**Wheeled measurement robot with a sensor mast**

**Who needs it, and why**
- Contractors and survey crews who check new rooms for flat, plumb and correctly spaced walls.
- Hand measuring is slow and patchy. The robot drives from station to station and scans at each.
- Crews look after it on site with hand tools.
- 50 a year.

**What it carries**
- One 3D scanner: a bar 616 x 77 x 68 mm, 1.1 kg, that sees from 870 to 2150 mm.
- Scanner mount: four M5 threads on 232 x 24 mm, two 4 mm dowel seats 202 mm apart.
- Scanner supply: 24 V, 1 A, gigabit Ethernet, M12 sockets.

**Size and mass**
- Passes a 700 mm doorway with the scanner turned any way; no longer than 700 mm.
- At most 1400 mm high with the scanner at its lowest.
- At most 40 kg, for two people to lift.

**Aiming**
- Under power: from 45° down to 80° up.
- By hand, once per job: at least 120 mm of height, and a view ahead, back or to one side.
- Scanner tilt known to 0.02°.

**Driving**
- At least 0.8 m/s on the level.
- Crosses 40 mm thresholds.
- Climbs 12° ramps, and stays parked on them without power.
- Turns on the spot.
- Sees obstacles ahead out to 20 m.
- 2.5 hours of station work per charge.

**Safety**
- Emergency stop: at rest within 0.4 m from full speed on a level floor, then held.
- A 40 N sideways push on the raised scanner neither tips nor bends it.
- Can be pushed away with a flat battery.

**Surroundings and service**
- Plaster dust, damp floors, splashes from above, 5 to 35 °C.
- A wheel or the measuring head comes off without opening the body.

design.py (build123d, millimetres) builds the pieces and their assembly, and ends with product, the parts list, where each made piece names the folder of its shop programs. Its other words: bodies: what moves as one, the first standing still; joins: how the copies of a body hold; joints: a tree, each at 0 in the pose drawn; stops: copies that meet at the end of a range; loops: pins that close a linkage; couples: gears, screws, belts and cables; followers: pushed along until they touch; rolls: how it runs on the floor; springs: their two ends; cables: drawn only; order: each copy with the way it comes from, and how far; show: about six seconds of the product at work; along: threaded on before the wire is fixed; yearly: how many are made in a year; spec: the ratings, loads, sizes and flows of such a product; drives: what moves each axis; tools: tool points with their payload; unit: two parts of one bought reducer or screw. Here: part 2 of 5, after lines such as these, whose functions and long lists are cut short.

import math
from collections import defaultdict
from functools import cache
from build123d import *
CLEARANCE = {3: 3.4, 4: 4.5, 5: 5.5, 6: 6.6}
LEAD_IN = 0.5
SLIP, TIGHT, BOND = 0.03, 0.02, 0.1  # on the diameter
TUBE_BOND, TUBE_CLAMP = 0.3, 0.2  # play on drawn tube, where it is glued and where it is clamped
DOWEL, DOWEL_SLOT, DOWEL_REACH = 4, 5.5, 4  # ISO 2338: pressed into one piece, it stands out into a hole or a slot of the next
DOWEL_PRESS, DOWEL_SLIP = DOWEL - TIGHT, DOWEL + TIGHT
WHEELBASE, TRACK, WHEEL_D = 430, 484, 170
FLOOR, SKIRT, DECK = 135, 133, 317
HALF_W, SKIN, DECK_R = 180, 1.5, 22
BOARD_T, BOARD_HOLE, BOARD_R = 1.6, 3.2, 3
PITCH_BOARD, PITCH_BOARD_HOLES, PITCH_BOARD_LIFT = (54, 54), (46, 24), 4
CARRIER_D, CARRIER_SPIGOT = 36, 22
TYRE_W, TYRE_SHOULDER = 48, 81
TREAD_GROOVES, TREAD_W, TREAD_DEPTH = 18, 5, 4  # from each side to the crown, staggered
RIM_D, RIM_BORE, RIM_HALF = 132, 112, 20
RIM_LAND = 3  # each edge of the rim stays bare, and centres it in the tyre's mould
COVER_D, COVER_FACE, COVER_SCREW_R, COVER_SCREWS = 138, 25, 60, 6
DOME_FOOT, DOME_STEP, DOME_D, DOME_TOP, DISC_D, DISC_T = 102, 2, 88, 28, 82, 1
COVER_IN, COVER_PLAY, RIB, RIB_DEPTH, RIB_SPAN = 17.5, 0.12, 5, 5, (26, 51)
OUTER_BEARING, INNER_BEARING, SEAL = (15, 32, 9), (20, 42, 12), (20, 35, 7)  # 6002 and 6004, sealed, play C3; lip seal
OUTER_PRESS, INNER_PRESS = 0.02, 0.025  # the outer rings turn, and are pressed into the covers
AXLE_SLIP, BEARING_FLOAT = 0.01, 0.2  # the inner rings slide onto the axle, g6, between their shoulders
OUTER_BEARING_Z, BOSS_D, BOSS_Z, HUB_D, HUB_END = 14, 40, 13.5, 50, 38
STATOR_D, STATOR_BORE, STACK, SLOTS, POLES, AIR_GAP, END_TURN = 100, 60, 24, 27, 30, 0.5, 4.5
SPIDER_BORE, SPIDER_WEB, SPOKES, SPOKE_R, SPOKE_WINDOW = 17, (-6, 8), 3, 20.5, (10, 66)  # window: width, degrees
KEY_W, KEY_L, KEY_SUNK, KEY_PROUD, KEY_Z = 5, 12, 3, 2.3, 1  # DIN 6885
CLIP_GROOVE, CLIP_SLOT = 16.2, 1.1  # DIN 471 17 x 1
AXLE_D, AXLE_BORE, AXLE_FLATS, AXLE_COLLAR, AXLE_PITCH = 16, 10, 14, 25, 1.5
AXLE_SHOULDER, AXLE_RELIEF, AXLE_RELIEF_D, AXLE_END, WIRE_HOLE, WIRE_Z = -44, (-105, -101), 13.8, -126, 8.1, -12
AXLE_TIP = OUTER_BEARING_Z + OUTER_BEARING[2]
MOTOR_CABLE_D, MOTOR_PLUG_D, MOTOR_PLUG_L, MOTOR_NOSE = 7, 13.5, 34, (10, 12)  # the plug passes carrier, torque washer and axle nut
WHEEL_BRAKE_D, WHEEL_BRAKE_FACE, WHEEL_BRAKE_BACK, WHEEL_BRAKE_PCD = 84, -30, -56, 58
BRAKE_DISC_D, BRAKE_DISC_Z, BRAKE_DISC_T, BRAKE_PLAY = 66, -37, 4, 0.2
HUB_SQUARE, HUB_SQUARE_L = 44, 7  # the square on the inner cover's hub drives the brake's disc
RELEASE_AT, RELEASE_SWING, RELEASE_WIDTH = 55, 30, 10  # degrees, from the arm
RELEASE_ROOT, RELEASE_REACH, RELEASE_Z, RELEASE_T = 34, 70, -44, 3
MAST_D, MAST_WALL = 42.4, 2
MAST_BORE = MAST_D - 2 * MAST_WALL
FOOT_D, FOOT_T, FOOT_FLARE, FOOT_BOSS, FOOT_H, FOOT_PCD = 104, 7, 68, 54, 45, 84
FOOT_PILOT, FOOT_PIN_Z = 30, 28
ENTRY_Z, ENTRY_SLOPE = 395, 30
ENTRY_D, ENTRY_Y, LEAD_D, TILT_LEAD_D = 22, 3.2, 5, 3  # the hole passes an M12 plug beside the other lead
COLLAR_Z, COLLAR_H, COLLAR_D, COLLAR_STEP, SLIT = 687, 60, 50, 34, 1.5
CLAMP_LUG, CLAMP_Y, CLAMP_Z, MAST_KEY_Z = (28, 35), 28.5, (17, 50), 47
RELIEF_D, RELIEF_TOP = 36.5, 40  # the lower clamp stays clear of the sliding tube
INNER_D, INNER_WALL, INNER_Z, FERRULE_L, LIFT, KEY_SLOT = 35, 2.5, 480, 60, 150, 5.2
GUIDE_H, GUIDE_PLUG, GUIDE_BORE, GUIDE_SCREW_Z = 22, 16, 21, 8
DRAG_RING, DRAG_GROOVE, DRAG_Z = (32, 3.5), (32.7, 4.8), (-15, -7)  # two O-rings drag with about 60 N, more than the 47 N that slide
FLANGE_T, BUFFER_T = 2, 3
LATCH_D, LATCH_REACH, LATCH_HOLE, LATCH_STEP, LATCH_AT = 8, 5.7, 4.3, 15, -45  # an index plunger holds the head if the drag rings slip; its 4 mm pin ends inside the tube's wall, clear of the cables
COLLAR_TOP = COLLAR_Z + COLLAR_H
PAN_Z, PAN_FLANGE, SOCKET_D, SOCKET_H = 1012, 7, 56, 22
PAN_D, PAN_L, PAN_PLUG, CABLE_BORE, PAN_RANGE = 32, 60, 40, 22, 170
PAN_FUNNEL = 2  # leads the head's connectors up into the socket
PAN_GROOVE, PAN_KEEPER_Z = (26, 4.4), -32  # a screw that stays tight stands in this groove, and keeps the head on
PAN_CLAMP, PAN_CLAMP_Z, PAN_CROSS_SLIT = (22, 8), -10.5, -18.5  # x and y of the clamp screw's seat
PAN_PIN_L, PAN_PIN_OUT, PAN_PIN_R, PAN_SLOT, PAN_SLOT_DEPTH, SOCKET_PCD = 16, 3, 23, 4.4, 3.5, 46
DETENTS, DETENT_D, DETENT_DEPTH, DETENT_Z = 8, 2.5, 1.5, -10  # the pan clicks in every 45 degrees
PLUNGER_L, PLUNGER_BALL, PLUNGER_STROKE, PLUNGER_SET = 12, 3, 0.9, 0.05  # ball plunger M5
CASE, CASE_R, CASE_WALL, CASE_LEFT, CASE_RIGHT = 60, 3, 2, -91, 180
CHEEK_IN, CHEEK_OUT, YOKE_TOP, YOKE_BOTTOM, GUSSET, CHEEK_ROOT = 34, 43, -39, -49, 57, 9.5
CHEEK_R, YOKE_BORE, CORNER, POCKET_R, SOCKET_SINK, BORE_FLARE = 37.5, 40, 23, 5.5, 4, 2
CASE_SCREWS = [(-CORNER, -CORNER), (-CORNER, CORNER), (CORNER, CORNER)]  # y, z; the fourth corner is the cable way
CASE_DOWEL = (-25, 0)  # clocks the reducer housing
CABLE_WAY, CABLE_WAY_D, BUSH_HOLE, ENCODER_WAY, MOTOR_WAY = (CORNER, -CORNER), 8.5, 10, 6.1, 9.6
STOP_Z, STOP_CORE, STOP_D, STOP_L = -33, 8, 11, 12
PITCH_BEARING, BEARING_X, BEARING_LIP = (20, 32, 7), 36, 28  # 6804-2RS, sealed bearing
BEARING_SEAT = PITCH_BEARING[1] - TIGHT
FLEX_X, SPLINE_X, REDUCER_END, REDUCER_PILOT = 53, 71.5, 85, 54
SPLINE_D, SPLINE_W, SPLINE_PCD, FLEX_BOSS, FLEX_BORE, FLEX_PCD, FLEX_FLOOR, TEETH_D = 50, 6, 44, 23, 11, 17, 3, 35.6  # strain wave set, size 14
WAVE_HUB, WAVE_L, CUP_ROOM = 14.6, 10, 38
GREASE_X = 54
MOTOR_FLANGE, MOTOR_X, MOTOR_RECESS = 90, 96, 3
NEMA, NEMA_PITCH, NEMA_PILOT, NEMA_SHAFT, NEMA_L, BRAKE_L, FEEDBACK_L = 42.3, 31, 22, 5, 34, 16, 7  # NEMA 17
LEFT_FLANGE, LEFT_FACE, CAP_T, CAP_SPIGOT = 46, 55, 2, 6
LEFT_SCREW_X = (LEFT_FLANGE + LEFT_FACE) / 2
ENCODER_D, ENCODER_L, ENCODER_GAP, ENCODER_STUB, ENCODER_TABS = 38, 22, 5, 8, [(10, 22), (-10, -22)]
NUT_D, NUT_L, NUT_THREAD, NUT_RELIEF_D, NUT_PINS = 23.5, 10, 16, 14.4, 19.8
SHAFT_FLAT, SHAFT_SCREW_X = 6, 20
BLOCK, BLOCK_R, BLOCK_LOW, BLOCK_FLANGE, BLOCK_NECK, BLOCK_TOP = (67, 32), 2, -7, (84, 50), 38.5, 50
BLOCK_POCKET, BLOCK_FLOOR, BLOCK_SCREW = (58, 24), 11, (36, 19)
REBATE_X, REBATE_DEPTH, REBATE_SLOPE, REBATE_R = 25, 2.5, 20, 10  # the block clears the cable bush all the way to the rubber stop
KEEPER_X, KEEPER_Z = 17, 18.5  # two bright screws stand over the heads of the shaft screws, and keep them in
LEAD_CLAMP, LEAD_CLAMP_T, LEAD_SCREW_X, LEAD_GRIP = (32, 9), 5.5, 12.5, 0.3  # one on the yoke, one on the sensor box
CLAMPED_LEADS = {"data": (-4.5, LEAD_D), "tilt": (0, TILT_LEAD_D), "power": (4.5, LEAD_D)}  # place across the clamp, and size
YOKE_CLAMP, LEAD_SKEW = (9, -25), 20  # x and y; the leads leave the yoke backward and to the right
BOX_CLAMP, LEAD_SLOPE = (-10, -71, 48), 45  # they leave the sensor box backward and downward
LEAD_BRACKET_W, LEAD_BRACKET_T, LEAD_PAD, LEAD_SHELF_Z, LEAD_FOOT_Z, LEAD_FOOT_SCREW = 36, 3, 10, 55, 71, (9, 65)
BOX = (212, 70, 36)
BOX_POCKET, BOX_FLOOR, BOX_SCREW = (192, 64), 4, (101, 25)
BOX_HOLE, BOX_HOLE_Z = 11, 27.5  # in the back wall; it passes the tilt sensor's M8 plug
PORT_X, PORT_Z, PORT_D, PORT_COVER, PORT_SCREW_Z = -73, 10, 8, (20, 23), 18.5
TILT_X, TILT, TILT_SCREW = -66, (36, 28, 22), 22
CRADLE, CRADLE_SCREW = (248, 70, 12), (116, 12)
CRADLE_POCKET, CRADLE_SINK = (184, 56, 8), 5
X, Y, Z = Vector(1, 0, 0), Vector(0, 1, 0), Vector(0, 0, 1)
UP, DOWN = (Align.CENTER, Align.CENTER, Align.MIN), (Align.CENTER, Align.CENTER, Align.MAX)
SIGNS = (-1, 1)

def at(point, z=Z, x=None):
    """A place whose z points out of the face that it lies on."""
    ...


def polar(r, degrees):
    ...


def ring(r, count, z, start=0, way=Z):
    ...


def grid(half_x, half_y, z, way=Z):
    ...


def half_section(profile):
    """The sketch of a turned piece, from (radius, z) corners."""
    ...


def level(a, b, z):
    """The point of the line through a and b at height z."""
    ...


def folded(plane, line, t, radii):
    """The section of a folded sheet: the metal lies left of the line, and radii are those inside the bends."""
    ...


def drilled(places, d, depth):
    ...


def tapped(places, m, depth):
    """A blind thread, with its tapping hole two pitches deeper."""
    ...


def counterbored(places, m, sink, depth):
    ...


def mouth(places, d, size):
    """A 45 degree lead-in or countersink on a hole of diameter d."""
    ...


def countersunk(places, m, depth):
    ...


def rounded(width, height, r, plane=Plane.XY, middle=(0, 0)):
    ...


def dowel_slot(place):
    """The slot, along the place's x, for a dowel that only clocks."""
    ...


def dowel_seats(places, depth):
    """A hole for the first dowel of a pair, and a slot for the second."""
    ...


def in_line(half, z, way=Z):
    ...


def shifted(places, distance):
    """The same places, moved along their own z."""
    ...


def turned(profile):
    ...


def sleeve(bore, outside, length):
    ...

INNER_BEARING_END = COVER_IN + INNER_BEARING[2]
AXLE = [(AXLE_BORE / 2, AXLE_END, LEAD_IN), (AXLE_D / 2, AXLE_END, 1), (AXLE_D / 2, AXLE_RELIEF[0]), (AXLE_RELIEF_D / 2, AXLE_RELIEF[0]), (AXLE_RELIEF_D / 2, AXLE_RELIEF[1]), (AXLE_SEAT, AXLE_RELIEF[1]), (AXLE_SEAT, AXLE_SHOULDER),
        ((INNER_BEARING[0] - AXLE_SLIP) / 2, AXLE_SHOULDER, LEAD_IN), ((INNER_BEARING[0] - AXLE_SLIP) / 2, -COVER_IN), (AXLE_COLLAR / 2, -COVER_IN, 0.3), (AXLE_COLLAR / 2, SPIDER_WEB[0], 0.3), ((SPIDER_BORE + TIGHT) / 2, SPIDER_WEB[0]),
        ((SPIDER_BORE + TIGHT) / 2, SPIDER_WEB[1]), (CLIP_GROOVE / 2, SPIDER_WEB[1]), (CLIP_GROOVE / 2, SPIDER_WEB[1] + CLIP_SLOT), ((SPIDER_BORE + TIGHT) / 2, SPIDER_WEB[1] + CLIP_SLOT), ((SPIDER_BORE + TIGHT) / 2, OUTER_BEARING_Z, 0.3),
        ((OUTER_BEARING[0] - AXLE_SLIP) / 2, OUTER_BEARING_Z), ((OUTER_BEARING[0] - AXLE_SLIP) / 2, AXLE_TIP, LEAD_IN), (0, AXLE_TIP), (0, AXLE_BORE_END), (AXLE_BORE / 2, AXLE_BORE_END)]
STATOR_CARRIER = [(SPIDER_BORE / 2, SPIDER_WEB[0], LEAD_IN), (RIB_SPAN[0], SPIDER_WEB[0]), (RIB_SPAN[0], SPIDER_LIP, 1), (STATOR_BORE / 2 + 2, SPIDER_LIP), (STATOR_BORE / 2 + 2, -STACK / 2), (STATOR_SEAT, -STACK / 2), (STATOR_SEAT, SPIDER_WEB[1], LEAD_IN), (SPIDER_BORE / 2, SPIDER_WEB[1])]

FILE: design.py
RIM = [(RIM_BORE / 2, -RIM_HALF, LEAD_IN), (RIM_D / 2, -RIM_HALF, LEAD_IN), (RIM_D / 2, RIM_HALF, LEAD_IN), (RIM_BORE / 2, RIM_HALF, LEAD_IN)]
COVER_EDGE = [((RIM_BORE - COVER_PLAY) / 2, COVER_IN, LEAD_IN), ((RIM_BORE - COVER_PLAY) / 2, RIM_HALF), (COVER_D / 2, RIM_HALF), (COVER_D / 2, COVER_FACE, 1.5), (DOME_FOOT / 2, COVER_FACE), (DOME_FOOT / 2, COVER_FACE + DOME_STEP), (DOME_D / 2, DOME_TOP)]
OUTER_SEAT = (OUTER_BEARING[1] - OUTER_PRESS) / 2
OUTER_COVER = [(OUTER_SEAT, BOSS_Z, LEAD_IN), ((BOSS_D - BOND) / 2, BOSS_Z, LEAD_IN), ((BOSS_D - BOND) / 2, COVER_IN), *COVER_EDGE, (DISC_D / 2 + 0.25, DOME_TOP), (DISC_D / 2 + 0.25, DOME_TOP - DISC_T), (13, DOME_TOP - DISC_T), (13, AXLE_TIP + BEARING_FLOAT), (OUTER_SEAT, AXLE_TIP + BEARING_FLOAT)]
INNER_SEAT, SEAL_SEAT = (INNER_BEARING[1] - INNER_PRESS) / 2, HUB_END - SEAL[2]
INNER_COVER = [(INNER_SEAT, COVER_IN, LEAD_IN), *COVER_EDGE, (HUB_D / 2, DOME_TOP), (HUB_D / 2, HUB_END, 1.5), (SEAL[1] / 2, HUB_END, LEAD_IN), (SEAL[1] / 2, SEAL_SEAT), (16, SEAL_SEAT), (16, INNER_BEARING_END), (INNER_SEAT, INNER_BEARING_END)]
COVER_HOLES = ring(COVER_SCREW_R, COVER_SCREWS, COVER_FACE)
RIM_HOLES, RIM_THREAD = {s: ring(COVER_SCREW_R, COVER_SCREWS, s * RIM_HALF, way=s * Z) for s in SIGNS}, 9
SENSOR_HOLES = [at((*polar(SPOKE_R, a), SPIDER_WEB[1])) for a in (30, 150)]


KEY_SEAT = at((0, SPIDER_BORE / 2 - KEY_SUNK, KEY_Z), Y, Z)


def key_slot():
    with BuildSketch(Plane(KEY_SEAT)) as slot:
        SlotOverall(KEY_L, KEY_W)
    return slot.sketch


@cache
def make_axle():
    with BuildPart() as axle:
        revolve(half_section(AXLE), Axis.Z)
        extrude(key_slot(), amount=KEY_W, mode=Mode.SUBTRACT)
        drilled([at((0, AXLE_COLLAR / 2, WIRE_Z), Y)], WIRE_HOLE, AXLE_COLLAR / 2)
        with Locations(*[(s * (AXLE_FLATS / 2 + 2), 0, AXLE_END) for s in SIGNS]):
            Box(4, AXLE_D, AXLE_RELIEF[0] - AXLE_END, align=UP, mode=Mode.SUBTRACT)
    return axle.part


def spoke_window():
    width, span = SPOKE_WINDOW
    with BuildSketch() as window:
        SlotArc(CenterArc((0, 0), SPOKE_R, 90 - span / 2, span, mode=Mode.PRIVATE), width)
    return window.sketch


@cache
def make_stator_carrier():
    with BuildPart() as carrier:
        revolve(half_section(STATOR_CARRIER), Axis.Z)
        for k in range(SPOKES):
            extrude(spoke_window().rotate(Axis.Z, 360 * k / SPOKES), amount=STACK, both=True, mode=Mode.SUBTRACT)
        Box(KEY_W, SPIDER_BORE / 2 + KEY_PROUD, 2 * STACK, align=(Align.CENTER, Align.MIN, Align.CENTER), mode=Mode.SUBTRACT)
        tapped(SENSOR_HOLES, 3, 6)
    return carrier.part


@cache
def make_rim():
    with BuildPart() as rim:
        revolve(half_section(RIM), Axis.Z)
        tapped(RIM_HOLES[1] + RIM_HOLES[-1], 4, RIM_THREAD)
    return rim.part


def rib_pocket():
    """The pocket between two ribs of a cover."""
    half = 180 / COVER_SCREWS
    with BuildSketch() as pocket:
        Circle(RIB_SPAN[1])
        Circle(RIB_SPAN[0], mode=Mode.SUBTRACT)
        with Locations(polar(RIB / 2 / math.sin(math.radians(half)), half)):
            Polygon((0, 0), (COVER_D, 0), polar(COVER_D, 2 * half), align=None, mode=Mode.INTERSECT)
        fillet(pocket.vertices(), POCKET_R)
    return pocket.sketch


def hub_cover(profile):
    with BuildPart() as cover:
        revolve(half_section(profile), Axis.Z)
        for k in range(COVER_SCREWS):
            extrude(rib_pocket().rotate(Axis.Z, 360 * k / COVER_SCREWS), amount=COVER_IN + RIB_DEPTH, dir=Z, mode=Mode.SUBTRACT)
        countersunk(COVER_HOLES, 4, COVER_FACE - RIM_HALF)
    return cover.part


@cache
def make_outer_cover():
    return hub_cover(OUTER_COVER)


def hub_square(play=0):
    with BuildSketch() as square:
        Circle((HUB_D + play) / 2)
        Rectangle(HUB_SQUARE + play, HUB_SQUARE + play, mode=Mode.INTERSECT)
    return square.sketch


@cache
def make_inner_cover():
    with BuildPart() as cover:
        add(hub_cover(INNER_COVER))
        with BuildSketch(Plane.XY.offset(HUB_END)):
            Circle(HUB_D)
            Rectangle(HUB_SQUARE, HUB_SQUARE, mode=Mode.SUBTRACT)
        extrude(amount=-HUB_SQUARE_L, mode=Mode.SUBTRACT)
    return cover.part


@cache
def make_hub_disc():
    with BuildPart() as disc:
        Cylinder(DISC_D / 2, DISC_T, align=UP)
    return disc.part


def tread_groove(side):
    with BuildPart() as groove:
        with BuildSketch(Plane.XZ):
            Polygon((WHEEL_D / 2 - TREAD_DEPTH, 0), (WHEEL_D, 0), (WHEEL_D, side * TYRE_W / 2), (TYRE_SHOULDER - TREAD_DEPTH, side * TYRE_W / 2), align=None)
        extrude(amount=TREAD_W / 2, both=True)
    return groove.part


@cache
def make_tyre():
    bore, bead, half = RIM_D / 2, COVER_D / 2 + 0.3, TYRE_W / 2
    with BuildPart() as tyre:
        with BuildSketch(Plane.XZ) as section:
            with BuildLine():
                side = [(bore, RIM_HALF - RIM_LAND), (bead, RIM_HALF - RIM_LAND), (bead + 1, half), (TYRE_SHOULDER + 1, half)]
                Polyline(*[(r, -z) for r, z in side[::-1]], *side)
                ThreePointArc(side[-1], (WHEEL_D / 2, 0), (TYRE_SHOULDER + 1, -half))
            make_face()
            fillet(section.vertices().group_by(Axis.X)[-1], 4)
        revolve(axis=Axis.Z)
        for s in SIGNS:
            with PolarLocations(0, TREAD_GROOVES, start_angle=90 * s / TREAD_GROOVES):
                add(tread_groove(s), mode=Mode.SUBTRACT)
    return tyre.part


TOOTH_W, YOKE_R, SHOE_R = 4.2, 35, 47.8


@cache
def make_motor_stator():
    with BuildPart() as stator:
        with BuildSketch():
            Circle(STATOR_D / 2)
            Circle(SHOE_R, mode=Mode.SUBTRACT)
            with PolarLocations(STATOR_D / 2, SLOTS, start_angle=180 / SLOTS):
                Rectangle(8, 2, mode=Mode.SUBTRACT)
            with PolarLocations((YOKE_R + SHOE_R) / 2, SLOTS):
                Rectangle(SHOE_R - YOKE_R + 1, TOOTH_W)
            Circle(YOKE_R)
            Circle(STATOR_BORE / 2, mode=Mode.SUBTRACT)
        extrude(amount=STACK / 2, both=True)
    return stator.part


@cache
def make_motor_winding():
    with BuildPart() as coil:
        with BuildSketch(Plane.YZ.offset(YOKE_R + 0.5)):
            SlotOverall(STACK + 2 * END_TURN, TOOTH_W + 3.6, rotation=90)
            Rectangle(TOOTH_W, STACK, mode=Mode.SUBTRACT)
        extrude(amount=SHOE_R - YOKE_R - 1.2)
    with BuildPart() as winding:
        with PolarLocations(0, SLOTS):
            add(coil.part)
        revolve(half_section([(YOKE_R - 2, -STACK / 2 - 4), (YOKE_R + 1.5, -STACK / 2 - 4), (YOKE_R + 1.5, -STACK / 2 - 1), (YOKE_R - 2, -STACK / 2 - 1)]), Axis.Z)  # the links between the coils
    return winding.part


@cache
def make_motor_rotor():
    gap_r = STATOR_D / 2 + AIR_GAP
    with BuildPart() as rotor:
        with BuildSketch():
            Circle(gap_r + 3)
            Circle(gap_r, mode=Mode.SUBTRACT)
            with PolarLocations(gap_r, POLES):
                Rectangle(8, 1.2, mode=Mode.SUBTRACT)
        extrude(amount=STACK / 2, both=True)
        half = COVER_IN - 0.2
        revolve(half_section([(gap_r + 2.7, -half), (RIM_BORE / 2 - TIGHT, -half), (RIM_BORE / 2 - TIGHT, half), (gap_r + 2.7, half)]), Axis.Z)
    return rotor.part


def sector(inner, outer, start, span):
    with BuildSketch(Plane.XY.offset(RELEASE_Z)) as face:
        with BuildLine():
            near, far = CenterArc((0, 0), inner, start, span), CenterArc((0, 0), outer, start, span)
            Line(near @ 0, far @ 0)
            Line(near @ 1, far @ 1)
        make_face()
    return face.sketch


WHEEL_BRAKE_HOLES = ring(WHEEL_BRAKE_PCD / 2, 3, WHEEL_BRAKE_BACK, 60, -Z)


@cache
def make_wheel_brake():
    """Coil, springs, armature and the lever's switch are inside."""
    r, pilot, hub, disc, over_disc = WHEEL_BRAKE_D / 2, CARRIER_D / 2 + 0.05, HUB_D / 2 + 1, BRAKE_DISC_D / 2 + 1, BRAKE_DISC_Z + BRAKE_DISC_T + 0.05
    with BuildPart() as brake:
        revolve(half_section([(pilot, WHEEL_BRAKE_BACK, LEAD_IN), (r, WHEEL_BRAKE_BACK, 1), (r, WHEEL_BRAKE_FACE, LEAD_IN), (hub, WHEEL_BRAKE_FACE, LEAD_IN), (hub, over_disc), (disc, over_disc),
                              (disc, BRAKE_DISC_Z - 0.05), (hub, BRAKE_DISC_Z - 0.05), (hub, -HUB_END - 1.5), (pilot, -HUB_END - 1.5)]), Axis.Z)
        extrude(sector(RELEASE_ROOT - 0.05, r + 1, RELEASE_AT - RELEASE_WIDTH / 2, RELEASE_SWING + RELEASE_WIDTH), amount=RELEASE_T / 2 + 0.05, both=True, mode=Mode.SUBTRACT)
        drilled(WHEEL_BRAKE_HOLES, 4, 7)
    return brake.part


@cache
def make_wheel_brake_disc():
    with BuildPart() as disc:
        with Locations((0, 0, BRAKE_DISC_Z)):
            Cylinder(BRAKE_DISC_D / 2, BRAKE_DISC_T, align=UP)
        extrude(hub_square(BRAKE_PLAY), amount=-HUB_END, mode=Mode.SUBTRACT)
        chamfer(disc.faces().sort_by(Axis.Z)[-1].inner_wires()[0].edges(), LEAD_IN)
    return disc.part


@cache
def make_wheel_brake_lever():
    """Turned to the other end of its slot, it holds the brake open."""
    with BuildPart() as lever:
        extrude(sector(RELEASE_ROOT, RELEASE_REACH, RELEASE_AT - RELEASE_WIDTH / 2, RELEASE_WIDTH), amount=RELEASE_T / 2, both=True)
        with Locations((*polar(RELEASE_REACH - 3, RELEASE_AT), RELEASE_Z)):
            Cylinder(7, 12)  # the grip
    return lever.part


@cache
def make_wheel_encoder():
    with BuildPart() as board:
        with BuildSketch(Plane.XY.offset(SPIDER_WEB[1])):
            SlotArc(CenterArc((0, 0), SPOKE_R, 30, 120, mode=Mode.PRIVATE), 12)
        extrude(amount=BOARD_T)
        drilled(shifted(SENSOR_HOLES, BOARD_T), BOARD_HOLE, BOARD_T)
        with Locations((0, SPOKE_R + 1.5, SPIDER_WEB[1] + BOARD_T)):
            Box(9, 5, 2.9, align=UP)  # the reading chip
        with Locations((0, SPOKE_R, SPIDER_WEB[1])):
            Box(12, 5, 7, align=DOWN)  # the keyed plug
    return board.part


@cache
def make_encoder_ring():
    return sleeve(BOSS_D, BOSS_D + 8, COVER_IN - BOSS_Z)


@cache
def make_key():
    with BuildPart() as key:
        with BuildSketch():
            SlotOverall(KEY_L, KEY_W)
        extrude(amount=KEY_W)
        chamfer(key.faces().sort_by(Axis.Z)[0].edges() + key.faces().sort_by(Axis.Z)[-1].edges(), 0.3)
    return key.part


@cache
def make_circlip():
    with BuildPart() as clip:
        with BuildSketch():
            with Locations((0, 0.45)):
                Circle(CLIP_GROOVE / 2 + 1.85)
            with Locations((0, -10)):
                RectangleRounded(10, 4, 1)
            Circle(CLIP_GROOVE / 2, mode=Mode.SUBTRACT)
            Rectangle(3.3, 15, align=(Align.CENTER, Align.MAX), mode=Mode.SUBTRACT)
            with Locations((-3.3, -10), (3.3, -10)):
                Circle(0.85, mode=Mode.SUBTRACT)
        extrude(amount=1)
    return clip.part


@cache
def make_wire_sleeve():
    return sleeve(7, WIRE_HOLE - BOND, (AXLE_COLLAR - AXLE_BORE) / 2)


@cache
def make_axle_seal():
    """Seals the motor's cable in the axle's bore."""
    return turned([(MOTOR_CABLE_D / 2 + 0.05, -8), (AXLE_BORE / 2 + 0.35, -8, 0.7), (AXLE_BORE / 2 + 0.35, 0), (6.5, 0), (6.5, 2, 0.8), (MOTOR_CABLE_D / 2 + 0.05, 2)])


@cache
def make_shaft_seal():
    r, outside, w = SEAL[0] / 2, SEAL[1] / 2, SEAL[2]
    return turned([(r + 1.5, 0), (outside, 0, 0.5), (outside, w, 0.5), (outside - 2, w), (outside - 2, 2), (r + 2.2, 2), (r + 2.4, w - 0.4), (r + 1.6, w - 0.4), (r, w - 2), (r + 1.4, 2)])


def race(bore, outside):
    """Where the inner ring of a ball bearing ends."""
    return (bore + 0.318 * (outside - bore)) / 2


@cache
def make_inner_ring(bore, outside, width):
    return turned([(bore / 2, 0, 0.3), (race(bore, outside), 0), (race(bore, outside), width), (bore / 2, width, 0.3)])


@cache
def make_outer_ring(bore, outside, width):
    r, rim = race(bore, outside) + 0.03, outside / 2 - 0.125 * (outside - bore)
    return turned([(r, 0.3), (rim, 0.3), (rim, 0), (outside / 2, 0, 0.3), (outside / 2, width, 0.3), (rim, width), (rim, width - 0.3), (r, width - 0.3)])


# ---------------------------------------------------------------- mast
FOOT_HOLES, FOOT_PIN = ring(FOOT_PCD / 2, 4, FOOT_T, 45), at((0, FOOT_BOSS / 2, FOOT_PIN_Z), Y)
MAST_FOOT = [(0, -8), ((FOOT_PILOT - SLIP) / 2, -8, 1), ((FOOT_PILOT - SLIP) / 2, 0), (FOOT_D / 2, 0), (FOOT_D / 2, FOOT_T, 1.5), (FOOT_FLARE / 2, FOOT_T), (FOOT_BOSS / 2, FOOT_T + 8), (FOOT_BOSS / 2, FOOT_H, 1),
             ((MAST_D + TUBE_BOND) / 2, FOOT_H, LEAD_IN), ((MAST_D + TUBE_BOND) / 2, FOOT_T), (0, FOOT_T)]
LOWER_Z, FERRULE_Z = DECK + FOOT_T, COLLAR_TOP + BUFFER_T
UPPER_Z = FERRULE_Z + FLANGE_T
LOWER_L, UPPER_L, INNER_L = COLLAR_Z + COLLAR_STEP - LOWER_Z, PAN_Z - SOCKET_H - UPPER_Z, FERRULE_Z + FERRULE_L - INNER_Z
LOWER_TUBE = [(MAST_BORE / 2, 0), (MAST_D / 2, 0), (MAST_D / 2, LOWER_L), (MAST_BORE / 2, LOWER_L, 1)]
# a screw clocks each round joint from the foot to the pan, so that the head's zero faces one way
LOWER_PINS = [at((0, MAST_D / 2, FOOT_PIN_Z - FOOT_T), Y), at((0, -MAST_D / 2, COLLAR_Z + CLAMP_Z[0] - LOWER_Z), -Y)]
FERRULE_PIN_Z = FERRULE_Z + FERRULE_L / 2
INNER_PIN, FERRULE_PIN, UPPER_PIN = (at((0, MAST_D / 2, FERRULE_PIN_Z - z), Y) for z in (INNER_Z, FERRULE_Z, UPPER_Z))
PAN_KEEPER, UPPER_KEEPER = (at((0, MAST_D / 2, PAN_Z + PAN_KEEPER_Z - z), Y) for z in (PAN_Z, UPPER_Z))
MAST_ENTRY = at((-MAST_D / 2, 0, ENTRY_Z - LOWER_Z), -X)
PLUG_R = (MAST_BORE - TUBE_BOND) / 2
FERRULE = [((INNER_D + TUBE_BOND) / 2, 0, LEAD_IN), (MAST_D / 2, 0), (MAST_D / 2, FLANGE_T), (PLUG_R, FLANGE_T), (PLUG_R, FERRULE_L, LEAD_IN), ((INNER_D + TUBE_BOND) / 2, FERRULE_L)]
GUIDE_R, GUIDE_LAND = INNER_D / 2 - INNER_WALL - 0.15, MAST_BORE / 2 - 0.15
MAST_GUIDE = [(GUIDE_BORE / 2, -GUIDE_H, 2), (GUIDE_LAND, -GUIDE_H, 1), (GUIDE_LAND, 0, LEAD_IN), (GUIDE_R, 0), (GUIDE_R, GUIDE_PLUG, LEAD_IN), (GUIDE_BORE / 2, GUIDE_PLUG, 1)]
GUIDE_SCREWS = [at((s * INNER_D / 2, 0, GUIDE_SCREW_Z), s * X) for s in SIGNS]
LATCH_HOLES = [Rot(0, 0, LATCH_AT) * at((INNER_D / 2, 0, COLLAR_Z + MAST_KEY_Z - INNER_Z - height), X) for height in range(0, LIFT + 1, LATCH_STEP)]
PAN_R, SOCKET_R, SOCKET_END = (PAN_D - 2 * SLIP) / 2, (SOCKET_D - SLIP) / 2, -SOCKET_H - PAN_PLUG
GROOVE_LOW, GROOVE_HIGH = PAN_KEEPER_Z - PAN_GROOVE[1] / 2, PAN_KEEPER_Z + PAN_GROOVE[1] / 2
HEAD_SPIGOT = [(CABLE_BORE / 2, -PAN_L, 2), (PAN_R, -PAN_L, 1), (PAN_R, GROOVE_LOW), (PAN_GROOVE[0] / 2, GROOVE_LOW), (PAN_GROOVE[0] / 2, GROOVE_HIGH), (PAN_R, GROOVE_HIGH), (PAN_R, 0),
               (SOCKET_R, 0, 0.3), (SOCKET_R, PAN_FLANGE, LEAD_IN), (CABLE_BORE / 2, PAN_FLANGE)]
PAN_PIN_HOLE, SPIGOT_HOLES = at((PAN_PIN_R, 0, PAN_FLANGE)), ring(SOCKET_PCD / 2, 4, PAN_FLANGE, 45)
DETENT_HOLES = [Rot(0, 0, 360 * k / DETENTS) * at((PAN_R, 0, DETENT_Z), X) for k in range(DETENTS)]
PAN_SLOT_SPAN = PAN_RANGE - math.degrees((PAN_SLOT - DOWEL) / 2 / PAN_PIN_R)
HEAD_SOCKET = [(PAN_D / 2, SOCKET_END, PAN_FUNNEL), (PLUG_R, SOCKET_END, LEAD_IN), (PLUG_R, -SOCKET_H), (SOCKET_R, -SOCKET_H, 1.5), (SOCKET_R, 0, 0.3), (PAN_D / 2, 0, LEAD_IN)]
PAN_CLAMP_SEAT, PLUNGER_HOLE = at((*PAN_CLAMP, PAN_CLAMP_Z), Y), at((-SOCKET_R, 0, DETENT_Z), -X)


@cache
def make_mast_foot():
    with BuildPart() as foot:
        revolve(half_section(MAST_FOOT), Axis.Z)
        countersunk(FOOT_HOLES, 6, FOOT_T)
        drilled([FOOT_PIN], 5, FOOT_BOSS / 2)
    return foot.part


@cache
def make_lower_tube():
    with BuildPart() as tube:
        revolve(half_section(LOWER_TUBE), Axis.Z)
        drilled(LOWER_PINS, CLEARANCE[5], 6)
        drilled([MAST_ENTRY], ENTRY_D, 10)
    return tube.part


@cache
def make_upper_tube():
    with BuildPart() as tube:
        Cylinder(MAST_D / 2, UPPER_L, align=UP)
        Hole(MAST_BORE / 2)
        drilled([UPPER_PIN], CLEARANCE[3], 6)
        drilled([UPPER_KEEPER], CLEARANCE[4], 6)
    return tube.part


def lift_slot():
    """The keyway of the inner tube, whose lower end stops the lift."""
    top = COLLAR_Z + MAST_KEY_Z - INNER_Z + KEY_SLOT
    low = top - KEY_SLOT - LIFT - 2.5
    with BuildSketch(Plane((0, -INNER_D / 2, (top + low) / 2), x_dir=Z, z_dir=-Y)) as slot:
        SlotOverall(top - low, KEY_SLOT)
    return slot.sketch


@cache
def make_inner_tube():
    with BuildPart() as tube:
        Cylinder(INNER_D / 2, INNER_L, align=UP)
        Hole(INNER_D / 2 - INNER_WALL)
        extrude(lift_slot(), amount=-2 * INNER_WALL, mode=Mode.SUBTRACT)
        countersunk(GUIDE_SCREWS, 3, 2 * INNER_WALL)
        drilled(LATCH_HOLES, LATCH_HOLE, 2 * INNER_WALL)
        drilled([INNER_PIN], 3, MAST_D / 2)
    return tube.part


@cache
def make_ferrule():
    with BuildPart() as ferrule:
        revolve(half_section(FERRULE), Axis.Z)
        drilled([FERRULE_PIN], CLEARANCE[3], MAST_D / 2)
    return ferrule.part


@cache
def make_mast_guide():
    with BuildPart() as guide:
        revolve(half_section(MAST_GUIDE), Axis.Z)
        with BuildSketch(Plane.XZ):
            with Locations(*[(DRAG_GROOVE[0] / 2, z) for z in DRAG_Z]):
                Rectangle(DRAG_RING[1], DRAG_GROOVE[1], align=(Align.MIN, Align.CENTER))
        revolve(axis=Axis.Z, mode=Mode.SUBTRACT)
        drilled(GUIDE_SCREWS, 3, INNER_D / 2)
    return guide.part


@cache
def make_drag_ring():
    with BuildPart() as o_ring:
        Torus(sum(DRAG_RING) / 2, DRAG_RING[1] / 2)
    return o_ring.part


CLAMP_HOLES = [at((-CLAMP_LUG[0] / 2, CLAMP_Y, z), -X, Y) for z in CLAMP_Z]
MAST_KEY, COLLAR_PIN = (at((0, -COLLAR_D / 2, z), -Y) for z in (MAST_KEY_Z, CLAMP_Z[0]))
MAST_LATCH = Rot(0, 0, LATCH_AT) * at((COLLAR_D / 2, 0, MAST_KEY_Z), X)


def collar_outline():
    with BuildSketch() as outline:
        Circle(COLLAR_D / 2)
        Rectangle(*CLAMP_LUG, align=(Align.CENTER, Align.MIN))
        fillet(outline.vertices().group_by(Axis.Y)[-2], POCKET_R)
        fillet(outline.vertices().group_by(Axis.Y)[-1], 1.5)
    return outline.sketch


@cache
def make_mast_collar():
    with BuildPart() as collar:
        extrude(collar_outline(), amount=COLLAR_H)
        drilled([at((0, 0, 0), -Z)], MAST_D + TUBE_CLAMP, COLLAR_STEP)
        drilled([at((0, 0, 0), -Z)], RELIEF_D, RELIEF_TOP)
        drilled([at((0, 0, COLLAR_H))], INNER_D + TUBE_CLAMP, COLLAR_H)
        mouth([at((0, 0, 0), -Z)], MAST_D + TUBE_CLAMP, LEAD_IN)
        mouth([at((0, 0, COLLAR_H))], INNER_D + TUBE_CLAMP, LEAD_IN)
        Box(SLIT, COLLAR_D, COLLAR_H, align=(Align.CENTER, Align.MIN, Align.MIN), mode=Mode.SUBTRACT)
        with Locations((0, 0, COLLAR_STEP)):  # frees the upper clamp from the lower one
            Box(2 * COLLAR_D, COLLAR_D, SLIT, align=(Align.CENTER, Align.MIN, Align.MIN), mode=Mode.SUBTRACT)
        drilled(CLAMP_HOLES, CLEARANCE[5], CLAMP_LUG[0] / 2)
        drilled(CLAMP_HOLES, 5, CLAMP_LUG[0])
        drilled([MAST_KEY, COLLAR_PIN], 5, COLLAR_D / 2)
        drilled([MAST_LATCH], LATCH_D, COLLAR_D / 2)
    return collar.part


def pan_slot():
    with BuildSketch() as slot:
        SlotArc(CenterArc((0, 0), PAN_PIN_R, -PAN_SLOT_SPAN, 2 * PAN_SLOT_SPAN, mode=Mode.PRIVATE), PAN_SLOT)
    return slot.sketch


@cache
def make_head_spigot():
    with BuildPart() as spigot:
        revolve(half_section(HEAD_SPIGOT), Axis.Z)
        drilled([PAN_PIN_HOLE], DOWEL_PRESS, PAN_FLANGE)
        drilled(SPIGOT_HOLES, 4, PAN_FLANGE)
        drilled(DETENT_HOLES, DETENT_D, DETENT_DEPTH)
    return spigot.part


@cache
def make_head_socket():
    with BuildPart() as socket:
        revolve(half_section(HEAD_SOCKET), Axis.Z)
        extrude(pan_slot(), amount=PAN_SLOT_DEPTH, dir=-Z, mode=Mode.SUBTRACT)
        with Locations((0, 0, PAN_CROSS_SLIT)):  # the two jaws of the pan clamp
            Box(SOCKET_D, SLIT, SOCKET_H, align=(Align.MIN, Align.CENTER, Align.MIN), mode=Mode.SUBTRACT)
            Box(SOCKET_D, 2 * SOCKET_D, SLIT, align=(Align.MIN, Align.CENTER, Align.MIN), mode=Mode.SUBTRACT)
        counterbored(shifted([PAN_CLAMP_SEAT], SOCKET_R), 5, SOCKET_R, SOCKET_R + PAN_CLAMP[1])
        drilled([PAN_CLAMP_SEAT], 5, SOCKET_D)
        drilled([PLUNGER_HOLE], 5, SOCKET_R)
        drilled([PAN_KEEPER], 4, MAST_D / 2)
    return socket.part


@cache
def make_plunger_body():
    """Its nose lies on z = 0."""
    r = PLUNGER_BALL / 2
    with BuildPart() as body:
        revolve(half_section([(0, -PLUNGER_L), (2.5, -PLUNGER_L, 0.4), (2.5, 0, 0.4), (r - 0.04, 0), (r - 0.04, -0.2), (r + 0.05, -0.2), (r + 0.05, -0.6 * PLUNGER_L), (0, -0.6 * PLUNGER_L)]), Axis.Z)
        with Locations((0, 0, -PLUNGER_L)):
            Box(6, 0.8, 0.9, align=UP, mode=Mode.SUBTRACT)
    return body.part


@cache
def make_plunger_ball():
    with BuildPart() as ball:
        with Locations((0, 0, PLUNGER_STROKE - PLUNGER_BALL / 2)):
            Sphere(PLUNGER_BALL / 2)
    return ball.part


@cache
def make_mast_latch():
    """Drawn with its pin pulled, as while the height is set; let go, the pin springs 4 further in."""
    r = LATCH_D / 2
    return turned([(0, -LATCH_REACH), (r, -LATCH_REACH, 0.5), (r, 0), (6, 0), (6, 5, 0.5), (3, 5), (3, 9), (7, 9, 1), (7, 19, 1), (0, 19)])


# ---------------------------------------------------------------- head
def across(x):
    """The plane across the pitch axis at x; its own axes are y and z."""
    return Plane.YZ.offset(x)


def on_axis(x, way=1):
    return [at((x, 0, 0), way * X, Y)]


def around_axis(x, spots, way=1):
    return [at((x, y, z), way * X) for y, z in spots]


def circle_of(pcd, count):
    return [polar(pcd / 2, 360 * k / count) for k in range(count)]


YOKE_SEAT = YOKE_BOTTOM + SOCKET_SINK
YOKE_SCREWS, YOKE_PIN = ring(SOCKET_PCD / 2, 4, YOKE_TOP, 45), at((PAN_PIN_R, 0, YOKE_SEAT), -Z)
STOP_HOLES = [at((-(CHEEK_IN + CHEEK_OUT) / 2, s * CASE / 2, STOP_Z), s * Y) for s in SIGNS]
YOKE_CLAMP_HOLES = [Pos(*YOKE_CLAMP, 0) * place for place in in_line(LEAD_SCREW_X, YOKE_TOP)]
GUSSET_TOP = -CASE / 2 - 0.3


def yoke_profile():
    with BuildSketch(Plane.XZ) as profile:
        with BuildLine():
            Polyline((-CHEEK_IN, CASE / 2), (-CHEEK_OUT, CASE / 2), (-CHEEK_OUT, YOKE_BOTTOM), (CHEEK_OUT, YOKE_BOTTOM), (GUSSET, GUSSET_TOP - 2), (GUSSET, GUSSET_TOP), (CHEEK_OUT, GUSSET_TOP), (CHEEK_OUT, CASE / 2), (CHEEK_IN, CASE / 2))
            FilletPolyline((CHEEK_IN, CASE / 2), (CHEEK_IN, YOKE_TOP), (-CHEEK_IN, YOKE_TOP), (-CHEEK_IN, CASE / 2), radius=CHEEK_ROOT)
        make_face()
    return profile.sketch


def cheek_outline():
    """A cheek, with its upper corners turned off for the pitch block to pass."""
    with BuildSketch(across(0)) as cheek:
        Circle(CHEEK_R)
        Rectangle(CASE, CASE, mode=Mode.INTERSECT)
        Rectangle(CASE, -YOKE_BOTTOM, align=(Align.CENTER, Align.MAX))
    return cheek.sketch

@cache
def make_yoke():
    with BuildPart() as yoke:
        extrude(yoke_profile(), amount=CASE / 2, both=True)
        extrude(cheek_outline(), amount=GUSSET, both=True, mode=Mode.INTERSECT)
        for s, way in ((-1, ENCODER_WAY), (1, BUSH_HOLE)):
            drilled(on_axis(s * CHEEK_OUT, s), YOKE_BORE, CHEEK_OUT)
            mouth(on_axis(s * CHEEK_OUT, s), YOKE_BORE, LEAD_IN)
            drilled(around_axis(s * CHEEK_OUT, CASE_SCREWS, s), 4, CHEEK_OUT)
            drilled(around_axis(s * CHEEK_OUT, [CABLE_WAY], s), way, CHEEK_OUT)
        drilled([at((0, 0, YOKE_BOTTOM), -Z)], SOCKET_D, SOCKET_SINK)
        drilled([at((0, 0, YOKE_BOTTOM), -Z)], CABLE_BORE, YOKE_TOP - YOKE_BOTTOM)
        mouth([at((0, 0, YOKE_TOP))], CABLE_BORE, BORE_FLARE)
        countersunk(YOKE_SCREWS, 4, YOKE_TOP - YOKE_SEAT)
        drilled([YOKE_PIN], DOWEL + BOND, CHEEK_ROOT)
        drilled(around_axis(CHEEK_OUT, [CASE_DOWEL]), DOWEL_PRESS, CHEEK_OUT)
        tapped(STOP_HOLES, 5, 10)
        drilled(YOKE_CLAMP_HOLES, 3, YOKE_TOP - YOKE_BOTTOM)
    return yoke.part


def case_outline(x):
    return rounded(CASE, CASE, CASE_R, across(x))


def cover_spigot(x):
    """The cross that centres a square cover, and leaves the corners to screws and cables."""
    inside = CASE - 2 * CASE_WALL - 0.3
    with BuildSketch(across(x)) as cross:
        Rectangle(inside, inside)
        with GridLocations(2 * CORNER + 10, 2 * CORNER + 10, 2, 2):
            RectangleRounded(20, 20, POCKET_R, mode=Mode.SUBTRACT)
    return cross.sketch


def cover_holes(x, ways=(Z, -Z)):
    """Screws through the wall of a square cover."""
    return [at(X * x + way * CASE / 2, way) for way in ways]


WALL_GAP = CASE_WALL + 0.15
PILOT_END = CHEEK_IN + 0.5
MOTOR_COVER_X, CAP_X = (MOTOR_FLANGE + MOTOR_X) / 2, CAP_T + CAP_SPIGOT / 2
GREASE_HOLE = at((GREASE_X, 0, CASE / 2))
LEFT_COVER_HOLES = cover_holes(LEFT_SCREW_X, (Z, Y))
RIGHT_COVER_WAYS = (-Z, Y)  # clear of the scanner, which is fitted first
MOTOR_COVER_HOLES, RIGHT_CAP_HOLES = (cover_holes(x, RIGHT_COVER_WAYS) for x in (MOTOR_COVER_X, CASE_RIGHT - CAP_X))
CAP_HOLES, HOUSING_SLOT = cover_holes(-CAP_X, (Z, *RIGHT_COVER_WAYS)), at((CHEEK_OUT, *CASE_DOWEL), -X, Y)
LEFT_SCREWS, LEFT_WAY = [(-y, z) for y, z in CASE_SCREWS], [(-CABLE_WAY[0], CABLE_WAY[1])]  # the left pieces are turned half round
NEMA_HOLES = [(i * NEMA_PITCH / 2, j * NEMA_PITCH / 2) for i in SIGNS for j in SIGNS]
CAP_BOARD_HOLES = [(i * PITCH_BOARD_HOLES[0] / 2, j * PITCH_BOARD_HOLES[1] / 2) for i in SIGNS for j in SIGNS]


def bearing_pilot(end):
    """The pilot that sits in a cheek, and the bearing seat in it, open to the face at end."""
    with Locations(*on_axis(PILOT_END)):
        Cylinder((YOKE_BORE - SLIP) / 2, CHEEK_OUT - PILOT_END, align=UP)
    drilled(on_axis(end), BEARING_LIP, end)
    drilled(on_axis(end), BEARING_SEAT, end - BEARING_X)


@cache
def make_reducer_housing():
    end = REDUCER_END + 2
    with BuildPart() as housing:
        extrude(case_outline(CHEEK_OUT), amount=REDUCER_END - CHEEK_OUT)
        with Locations(*on_axis(REDUCER_END)):
            Cylinder((REDUCER_PILOT - SLIP) / 2, end - REDUCER_END, align=UP)
        bearing_pilot(end)
        drilled(on_axis(end), CUP_ROOM, end - CHEEK_OUT - 2)
        drilled(on_axis(end), SPLINE_D, end - SPLINE_X)
        mouth(on_axis(end), SPLINE_D, LEAD_IN)
        mouth(on_axis(CHEEK_OUT + 2), BEARING_SEAT, LEAD_IN)
        tapped(around_axis(SPLINE_X, circle_of(SPLINE_PCD, 6)), 3, 7)
        drilled(around_axis(REDUCER_END, CASE_SCREWS), CLEARANCE[4], REDUCER_END)
        drilled(around_axis(REDUCER_END, [CABLE_WAY]), CABLE_WAY_D, REDUCER_END)
        drilled([GREASE_HOLE], 5, CASE / 2)
        extrude(dowel_slot(HOUSING_SLOT), amount=-DOWEL_REACH - 1, mode=Mode.SUBTRACT)
    return housing.part


@cache
def make_motor_plate():
    with BuildPart() as plate:
        extrude(case_outline(REDUCER_END), amount=MOTOR_FLANGE - REDUCER_END)
        extrude(cover_spigot(MOTOR_FLANGE), amount=MOTOR_X - MOTOR_FLANGE)
        drilled(on_axis(REDUCER_END, -1), REDUCER_PILOT, MOTOR_RECESS)
        drilled(on_axis(MOTOR_X), NEMA_PILOT, MOTOR_X)
        mouth(on_axis(MOTOR_X), NEMA_PILOT, LEAD_IN)
        drilled(around_axis(MOTOR_X, NEMA_HOLES), CLEARANCE[3], MOTOR_X)
        drilled(around_axis(MOTOR_FLANGE, CASE_SCREWS), CLEARANCE[4], MOTOR_X)
        drilled(around_axis(MOTOR_FLANGE, [CABLE_WAY]), MOTOR_WAY, MOTOR_X)
        tapped(shifted(MOTOR_COVER_HOLES, -WALL_GAP), 3, 6)
    return plate.part


@cache
def make_bearing_plate():
    with BuildPart() as plate:
        extrude(case_outline(CHEEK_OUT), amount=LEFT_FLANGE - CHEEK_OUT)
        extrude(cover_spigot(LEFT_FLANGE), amount=LEFT_FACE - LEFT_FLANGE)
        bearing_pilot(LEFT_FACE)
        mouth(on_axis(LEFT_FACE), BEARING_SEAT, LEAD_IN)
        drilled(around_axis(LEFT_FLANGE, LEFT_SCREWS), CLEARANCE[4], LEFT_FLANGE)
        drilled(around_axis(LEFT_FLANGE, LEFT_WAY), ENCODER_WAY, LEFT_FLANGE)
        tapped(around_axis(LEFT_FACE, ENCODER_TABS), 3, 6.5)
        tapped(shifted(LEFT_COVER_HOLES, -WALL_GAP), 5, 7.5)
    return plate.part


def square_cover(start, end, holes):
    with BuildPart() as cover:
        extrude(case_outline(start), amount=end - start)
        extrude(rounded(CASE - 2 * CASE_WALL, CASE - 2 * CASE_WALL, CASE_R - CASE_WALL, across(start)), amount=end - start, mode=Mode.SUBTRACT)
        for places, m in holes:
            drilled(places, CLEARANCE[m], CASE_WALL)
    return cover.part


MOTOR_COVER = (MOTOR_FLANGE, CASE_RIGHT - CAP_T, [(MOTOR_COVER_HOLES + RIGHT_CAP_HOLES, 3)])
ENCODER_COVER = (LEFT_FLANGE, -CASE_LEFT - CAP_T, [(LEFT_COVER_HOLES, 5), (cover_holes(-CASE_LEFT - CAP_X), 3)])


@cache
def make_motor_cover():
    return square_cover(*MOTOR_COVER)


@cache
def make_encoder_cover():
    return square_cover(*ENCODER_COVER)


@cache
def make_end_cap():
    with BuildPart() as cap:
        extrude(case_outline(0), amount=-CAP_T)
        extrude(cover_spigot(-CAP_T), amount=-CAP_SPIGOT)
        tapped(shifted(CAP_HOLES, -WALL_GAP), 3, 6)
        tapped(around_axis(-CAP_T - CAP_SPIGOT, CAP_BOARD_HOLES, -1), 3, 5.2)
    return cap.part


BEARING_END = BEARING_X + PITCH_BEARING[2]
JOURNAL_R, NUT_START, STUB_END = (PITCH_BEARING[0] - 0.01) / 2, -BEARING_END - 2, -LEFT_FACE - 14
PITCH_SHAFT = [(0, STUB_END), ((ENCODER_STUB - SLIP) / 2, STUB_END, LEAD_IN), ((ENCODER_STUB - SLIP) / 2, -LEFT_FACE + 1), (NUT_THREAD / 2, -LEFT_FACE + 1, 0.8), (NUT_THREAD / 2, NUT_START), (NUT_RELIEF_D / 2, NUT_START), (NUT_RELIEF_D / 2, NUT_START + 2.5),
               (JOURNAL_R, NUT_START + 2.5, LEAD_IN), (JOURNAL_R, BEARING_END), (FLEX_BOSS / 2, BEARING_END), (FLEX_BOSS / 2, FLEX_X, 0.3), ((FLEX_BORE - SLIP) / 2, FLEX_X), ((FLEX_BORE - SLIP) / 2, FLEX_X + 2.5, LEAD_IN), (0, FLEX_X + 2.5)]
SHAFT_SCREWS = [at((0, SHAFT_FLAT, s * SHAFT_SCREW_X), Y) for s in SIGNS]
FLEX_HOLES = ring(FLEX_PCD / 2, 6, FLEX_X)
PRELOAD_NUT = [(NUT_THREAD / 2, 0), (NUT_D / 2, 0, 0.3), (NUT_D / 2, NUT_L, 0.3), (NUT_THREAD / 2, NUT_L)]
NUT_HOLES, NUT_PIN = ring(NUT_PINS / 2, 2, NUT_L), (2, 3)


@cache
def make_pitch_shaft():
    with BuildPart() as shaft:
        revolve(half_section(PITCH_SHAFT), Axis.Z)
        with Locations((0, SHAFT_FLAT, 0)):  # the flat that the pitch block sits on
            Box(CASE, CASE, 2 * CHEEK_IN, align=(Align.CENTER, Align.MIN, Align.CENTER), mode=Mode.SUBTRACT)
        drilled(SHAFT_SCREWS, 5, CASE)
        tapped(FLEX_HOLES, 3, 6.5)
    return shaft.part


@cache
def make_preload_nut():
    with BuildPart() as nut:
        revolve(half_section(PRELOAD_NUT), Axis.Z)
        drilled(NUT_HOLES, *NUT_PIN)  # for a pin spanner
    return nut.part


BLOCK_SHAFT_HOLES = [at((s * SHAFT_SCREW_X, 0, BLOCK_FLOOR)) for s in SIGNS]
KEEPER_HOLES = [at((s * KEEPER_X, -BLOCK[1] / 2, KEEPER_Z), -Y) for s in SIGNS]
BLOCK_DOWELS = in_line(BLOCK_SCREW[0], BLOCK_TOP)
SADDLE_W = PITCH_BEARING[0] + 0.1


def block_body():
    x, y = BLOCK[0] / 2, BLOCK[1] / 2
    floor, run_out = y - REBATE_DEPTH, REBATE_DEPTH / math.tan(math.radians(REBATE_SLOPE))
    with BuildSketch(Plane.XY.offset(BLOCK_LOW)) as outline:
        with BuildLine():
            corners = [(-x, -y), (x, -y), (x, floor), (REBATE_X, floor), (REBATE_X - run_out, y), (-x, y)]
            FilletPolyline(corners, radius=[BLOCK_R, BLOCK_R, BLOCK_R, REBATE_R, REBATE_R, BLOCK_R], close=True)
        make_face()
    return outline.sketch


def block_flange():
    return rounded(*BLOCK_FLANGE, 4, Plane.XY.offset(BLOCK_NECK))


@cache
def make_pitch_block():
    with BuildPart() as block:
        extrude(block_body(), amount=BLOCK_NECK - BLOCK_LOW)
        extrude(block_flange(), amount=BLOCK_TOP - BLOCK_NECK)
        with Locations((0, 0, SHAFT_FLAT)):  # the saddle over the shaft
            Box(2 * BLOCK[0], SADDLE_W, CASE, align=DOWN, mode=Mode.SUBTRACT)
        extrude(rounded(*BLOCK_POCKET, 7.5, Plane.XY.offset(BLOCK_TOP)), amount=BLOCK_FLOOR - BLOCK_TOP, mode=Mode.SUBTRACT)
        drilled(BLOCK_SHAFT_HOLES, CLEARANCE[5], CASE)
        drilled(grid(*BLOCK_SCREW, BLOCK_TOP), 4, BLOCK_TOP - BLOCK_NECK)
        drilled(BLOCK_DOWELS, DOWEL_PRESS, BLOCK_TOP - BLOCK_NECK)
        drilled(KEEPER_HOLES, 4, BLOCK[1] / 2)
    return block.part


def lead_way(name, along=0):
    """A place on a lead's way through its clamp; its z points into the free loop."""
    return Rot(0, 0, LEAD_SKEW) * at((CLAMPED_LEADS[name][0], -along, 0), -Y)


def lead_clamp_half(side):
    """The leads lie in the face at z = 0, and go in from the side with their plugs on."""
    with BuildPart() as half:
        extrude(rounded(*LEAD_CLAMP, 2), amount=side * LEAD_CLAMP_T)
        for name, (x, d) in CLAMPED_LEADS.items():
            drilled([lead_way(name, LEAD_CLAMP[1])], d - LEAD_GRIP, 2 * LEAD_CLAMP[1])
            with Locations(lead_way(name, 1.5 + x * math.tan(math.radians(LEAD_SKEW)))):  # a bell mouth toward the loop
                Cone((d - LEAD_GRIP) / 2, d / 2 + 1.2, 6, align=UP, mode=Mode.SUBTRACT)
        drilled(in_line(LEAD_SCREW_X, LEAD_CLAMP_T), CLEARANCE[3], 2 * LEAD_CLAMP_T)
    return half.part


@cache
def make_lead_saddle():
    return lead_clamp_half(-1)


@cache
def make_lead_cap():
    return lead_clamp_half(1)


YOKE_CLAMP_AT = Pos(*YOKE_CLAMP, YOKE_TOP + LEAD_CLAMP_T)
LEAD_PAD_AT = Pos(BOX_CLAMP) * Rot(LEAD_SLOPE, 0, 0) * Pos(0, 0, -LEAD_CLAMP_T)
BOX_CLAMP_AT = LEAD_PAD_AT * Pos(0, 0, LEAD_CLAMP_T) * Rot(0, 0, -LEAD_SKEW)
LEAD_PAD_HOLES = [BOX_CLAMP_AT * place for place in in_line(LEAD_SCREW_X, -LEAD_CLAMP_T)]
LEAD_FOOT_Y = -BOX[1] / 2 - LEAD_BRACKET_T
LEAD_FOOT_HOLES = [at((BOX_CLAMP[0] + s * LEAD_FOOT_SCREW[0], LEAD_FOOT_Y, LEAD_FOOT_SCREW[1]), -Y) for s in SIGNS]
PAD_MIDDLE, PAD_END = (tuple((LEAD_PAD_AT * Pos(0, y, 0)).position)[1:] for y in (0, -LEAD_PAD))
LEAD_BRACKET_FOLD = (Plane.YZ.offset(BOX_CLAMP[0]), [(LEAD_FOOT_Y, LEAD_FOOT_Z), (LEAD_FOOT_Y, LEAD_SHELF_Z), level(PAD_MIDDLE, PAD_END, LEAD_SHELF_Z), PAD_END], LEAD_BRACKET_T, [LEAD_BRACKET_T] * 2)


@cache
def make_lead_bracket():
    """Holds the upper lead clamp off the sensor box, under the scanner's plugs."""
    with BuildPart() as bracket:
        extrude(folded(*LEAD_BRACKET_FOLD), amount=LEAD_BRACKET_W / 2, both=True)
        drilled(LEAD_FOOT_HOLES, CLEARANCE[3], LEAD_BRACKET_T)
        drilled(LEAD_PAD_HOLES, 3, LEAD_BRACKET_T)
    return bracket.part


PORT, PORT_SCREW, BOX_LEAD_HOLE = (at((x, -BOX[1] / 2, z), -Y, X) for x, z in ((PORT_X, PORT_Z), (PORT_X, PORT_SCREW_Z), (0, BOX_HOLE_Z)))
BOX_BRACKET_HOLES = [Pos(0, LEAD_BRACKET_T, -BLOCK_TOP) * place for place in LEAD_FOOT_HOLES]
TILT_HOLES = [at((TILT_X + s * TILT_SCREW, 0, BOX_FLOOR)) for s in SIGNS]
BOX_WALL = (BOX[1] - BOX_POCKET[1]) / 2
BOX_FLOOR_DOWELS, BOX_TOP_DOWELS = in_line(BLOCK_SCREW[0], BOX_FLOOR), in_line(BOX_SCREW[0], BOX[2])


@cache
def make_sensor_box():
    with BuildPart() as box:
        extrude(rounded(*BOX[:2], 3), amount=BOX[2])
        extrude(rounded(*BOX_POCKET, 8, Plane.XY.offset(BOX_FLOOR)), amount=BOX[2], mode=Mode.SUBTRACT)
        drilled(grid(*BLOCK_SCREW, BOX_FLOOR), CLEARANCE[4], BOX_FLOOR)
        drilled([BOX_LEAD_HOLE], BOX_HOLE, BOX_WALL)
        dowel_seats(BOX_FLOOR_DOWELS, BOX_FLOOR)
        dowel_seats(BOX_TOP_DOWELS, DOWEL_REACH + 1)
        drilled(TILT_HOLES, 3, BOX_FLOOR)
        tapped(grid(*BOX_SCREW, BOX[2]), 4, 11)
        drilled([PORT], PORT_D, BOX_WALL)
        drilled([PORT_SCREW, *BOX_BRACKET_HOLES], 3, BOX_WALL)
    return box.part


@cache
def make_service_cover():
    width, height = PORT_COVER
    with BuildPart() as cover:
        with BuildSketch() as plan:
            Rectangle(width, height, align=(Align.CENTER, Align.MIN))
            fillet(plan.vertices().group_by(Axis.Y)[-1], 7)
            fillet(plan.vertices().group_by(Axis.Y)[0], 1.5)
            with Locations((0, PORT_SCREW_Z)):
                Circle(CLEARANCE[3] / 2, mode=Mode.SUBTRACT)
        extrude(amount=SKIN)
    return cover.part


@cache
def make_scanner_cradle():
    with BuildPart() as cradle:
        extrude(rounded(*CRADLE[:2], 4), amount=CRADLE[2])
        extrude(rounded(*CRADLE_POCKET[:2], 8), amount=CRADLE_POCKET[2], mode=Mode.SUBTRACT)
        counterbored(grid(*BOX_SCREW, CRADLE[2]), 4, CRADLE_SINK, CRADLE[2])
        drilled(grid(*CRADLE_SCREW, CRADLE[2]), CLEARANCE[5], CRADLE[2])
        drilled(in_line(BOX_SCREW[0], CRADLE[2]), DOWEL_PRESS, CRADLE[2])
    return cradle.part


# ---------------------------------------------------------------- bought: pitch drive; z runs along the pitch axis
@cache
def make_circular_spline():
    with BuildPart() as spline:
        revolve(half_section([(TEETH_D / 2 + 0.02, 0), (SPLINE_D / 2, 0, LEAD_IN), (SPLINE_D / 2, SPLINE_W, LEAD_IN), (TEETH_D / 2 + 0.02, SPLINE_W)]), Axis.Z)
        drilled(ring(SPLINE_PCD / 2, 6, SPLINE_W), 3.5, SPLINE_W)
    return spline.part


@cache
def make_flexspline():
    r, top = TEETH_D / 2 - 0.15, SPLINE_X + SPLINE_W - FLEX_X
    with BuildPart() as cup:
        revolve(half_section([(FLEX_BORE / 2, 0), (FLEX_BOSS / 2, 0), (FLEX_BOSS / 2, 0.2), (r, 0.2, 1.5), (r, top), (r - 0.6, top), (r - 0.6, 0.8, 1.2), (FLEX_BOSS / 2, 0.8), (FLEX_BOSS / 2, FLEX_FLOOR), (FLEX_BORE / 2, FLEX_FLOOR)]), Axis.Z)
        drilled(ring(FLEX_PCD / 2, 6, FLEX_FLOOR), 3.5, FLEX_FLOOR)
    return cup.part


WAVE_SET_Z = WAVE_L - 2


@cache
def make_wave_generator():
    r, face = TEETH_D / 2 - 0.9, SPLINE_W - 0.3
    with BuildPart() as plug:
        revolve(half_section([(NEMA_SHAFT / 2, 0), (r, 0, 0.3), (r, face, 0.3), (r - 1.3, face), (r - 1.3, face - 2), (r - 3.3, face - 2), (r - 3.3, face), (WAVE_HUB / 2, face), (WAVE_HUB / 2, WAVE_L), (NEMA_SHAFT / 2, WAVE_L)]), Axis.Z)
        drilled([at(way * WAVE_HUB / 2 + Z * WAVE_SET_Z, way) for way in (X, Y)], 3, WAVE_HUB / 2)
    return plug.part


@cache
def make_pitch_motor():
    with BuildPart() as motor:
        for start, length, corner in ((0, 8, 4.5), (8, NEMA_L - 17, 6), (NEMA_L - 9, 9, 4.5)):  # front cap, stack, rear cap
            with BuildSketch(Plane.XY.offset(start)) as square:
                Rectangle(NEMA, NEMA)
                chamfer(square.vertices(), corner)
            extrude(amount=length)
        Cylinder((NEMA_PILOT - SLIP) / 2, 2, align=DOWN)
        Hole(NEMA_SHAFT / 2 + 0.03)
        drilled(grid(NEMA_PITCH / 2, NEMA_PITCH / 2, 0, -Z), 3, 5)
    return motor.part


@cache
def make_pitch_motor_shaft():
    with BuildPart() as shaft:
        revolve(half_section([(0, -24), (NEMA_SHAFT / 2, -24, 0.3), (NEMA_SHAFT / 2, NEMA_L + BRAKE_L), (0, NEMA_L + BRAKE_L)]), Axis.Z)
        with Locations((0, 2, -24)):
            Box(NEMA_SHAFT, 2, 15, align=(Align.CENTER, Align.MIN, Align.MIN), mode=Mode.SUBTRACT)
    return shaft.part


@cache
def make_pitch_brake():
    return turned([(3, 0), (19, 0), (19, 3), (17.5, 3), (17.5, 5), (19, 5), (19, BRAKE_L, 0.5), (3, BRAKE_L)])


@cache
def make_motor_encoder():
    return turned([(3, 0), (15, 0), (15, FEEDBACK_L, 1), (0, FEEDBACK_L), (0, 2), (3, 2)])
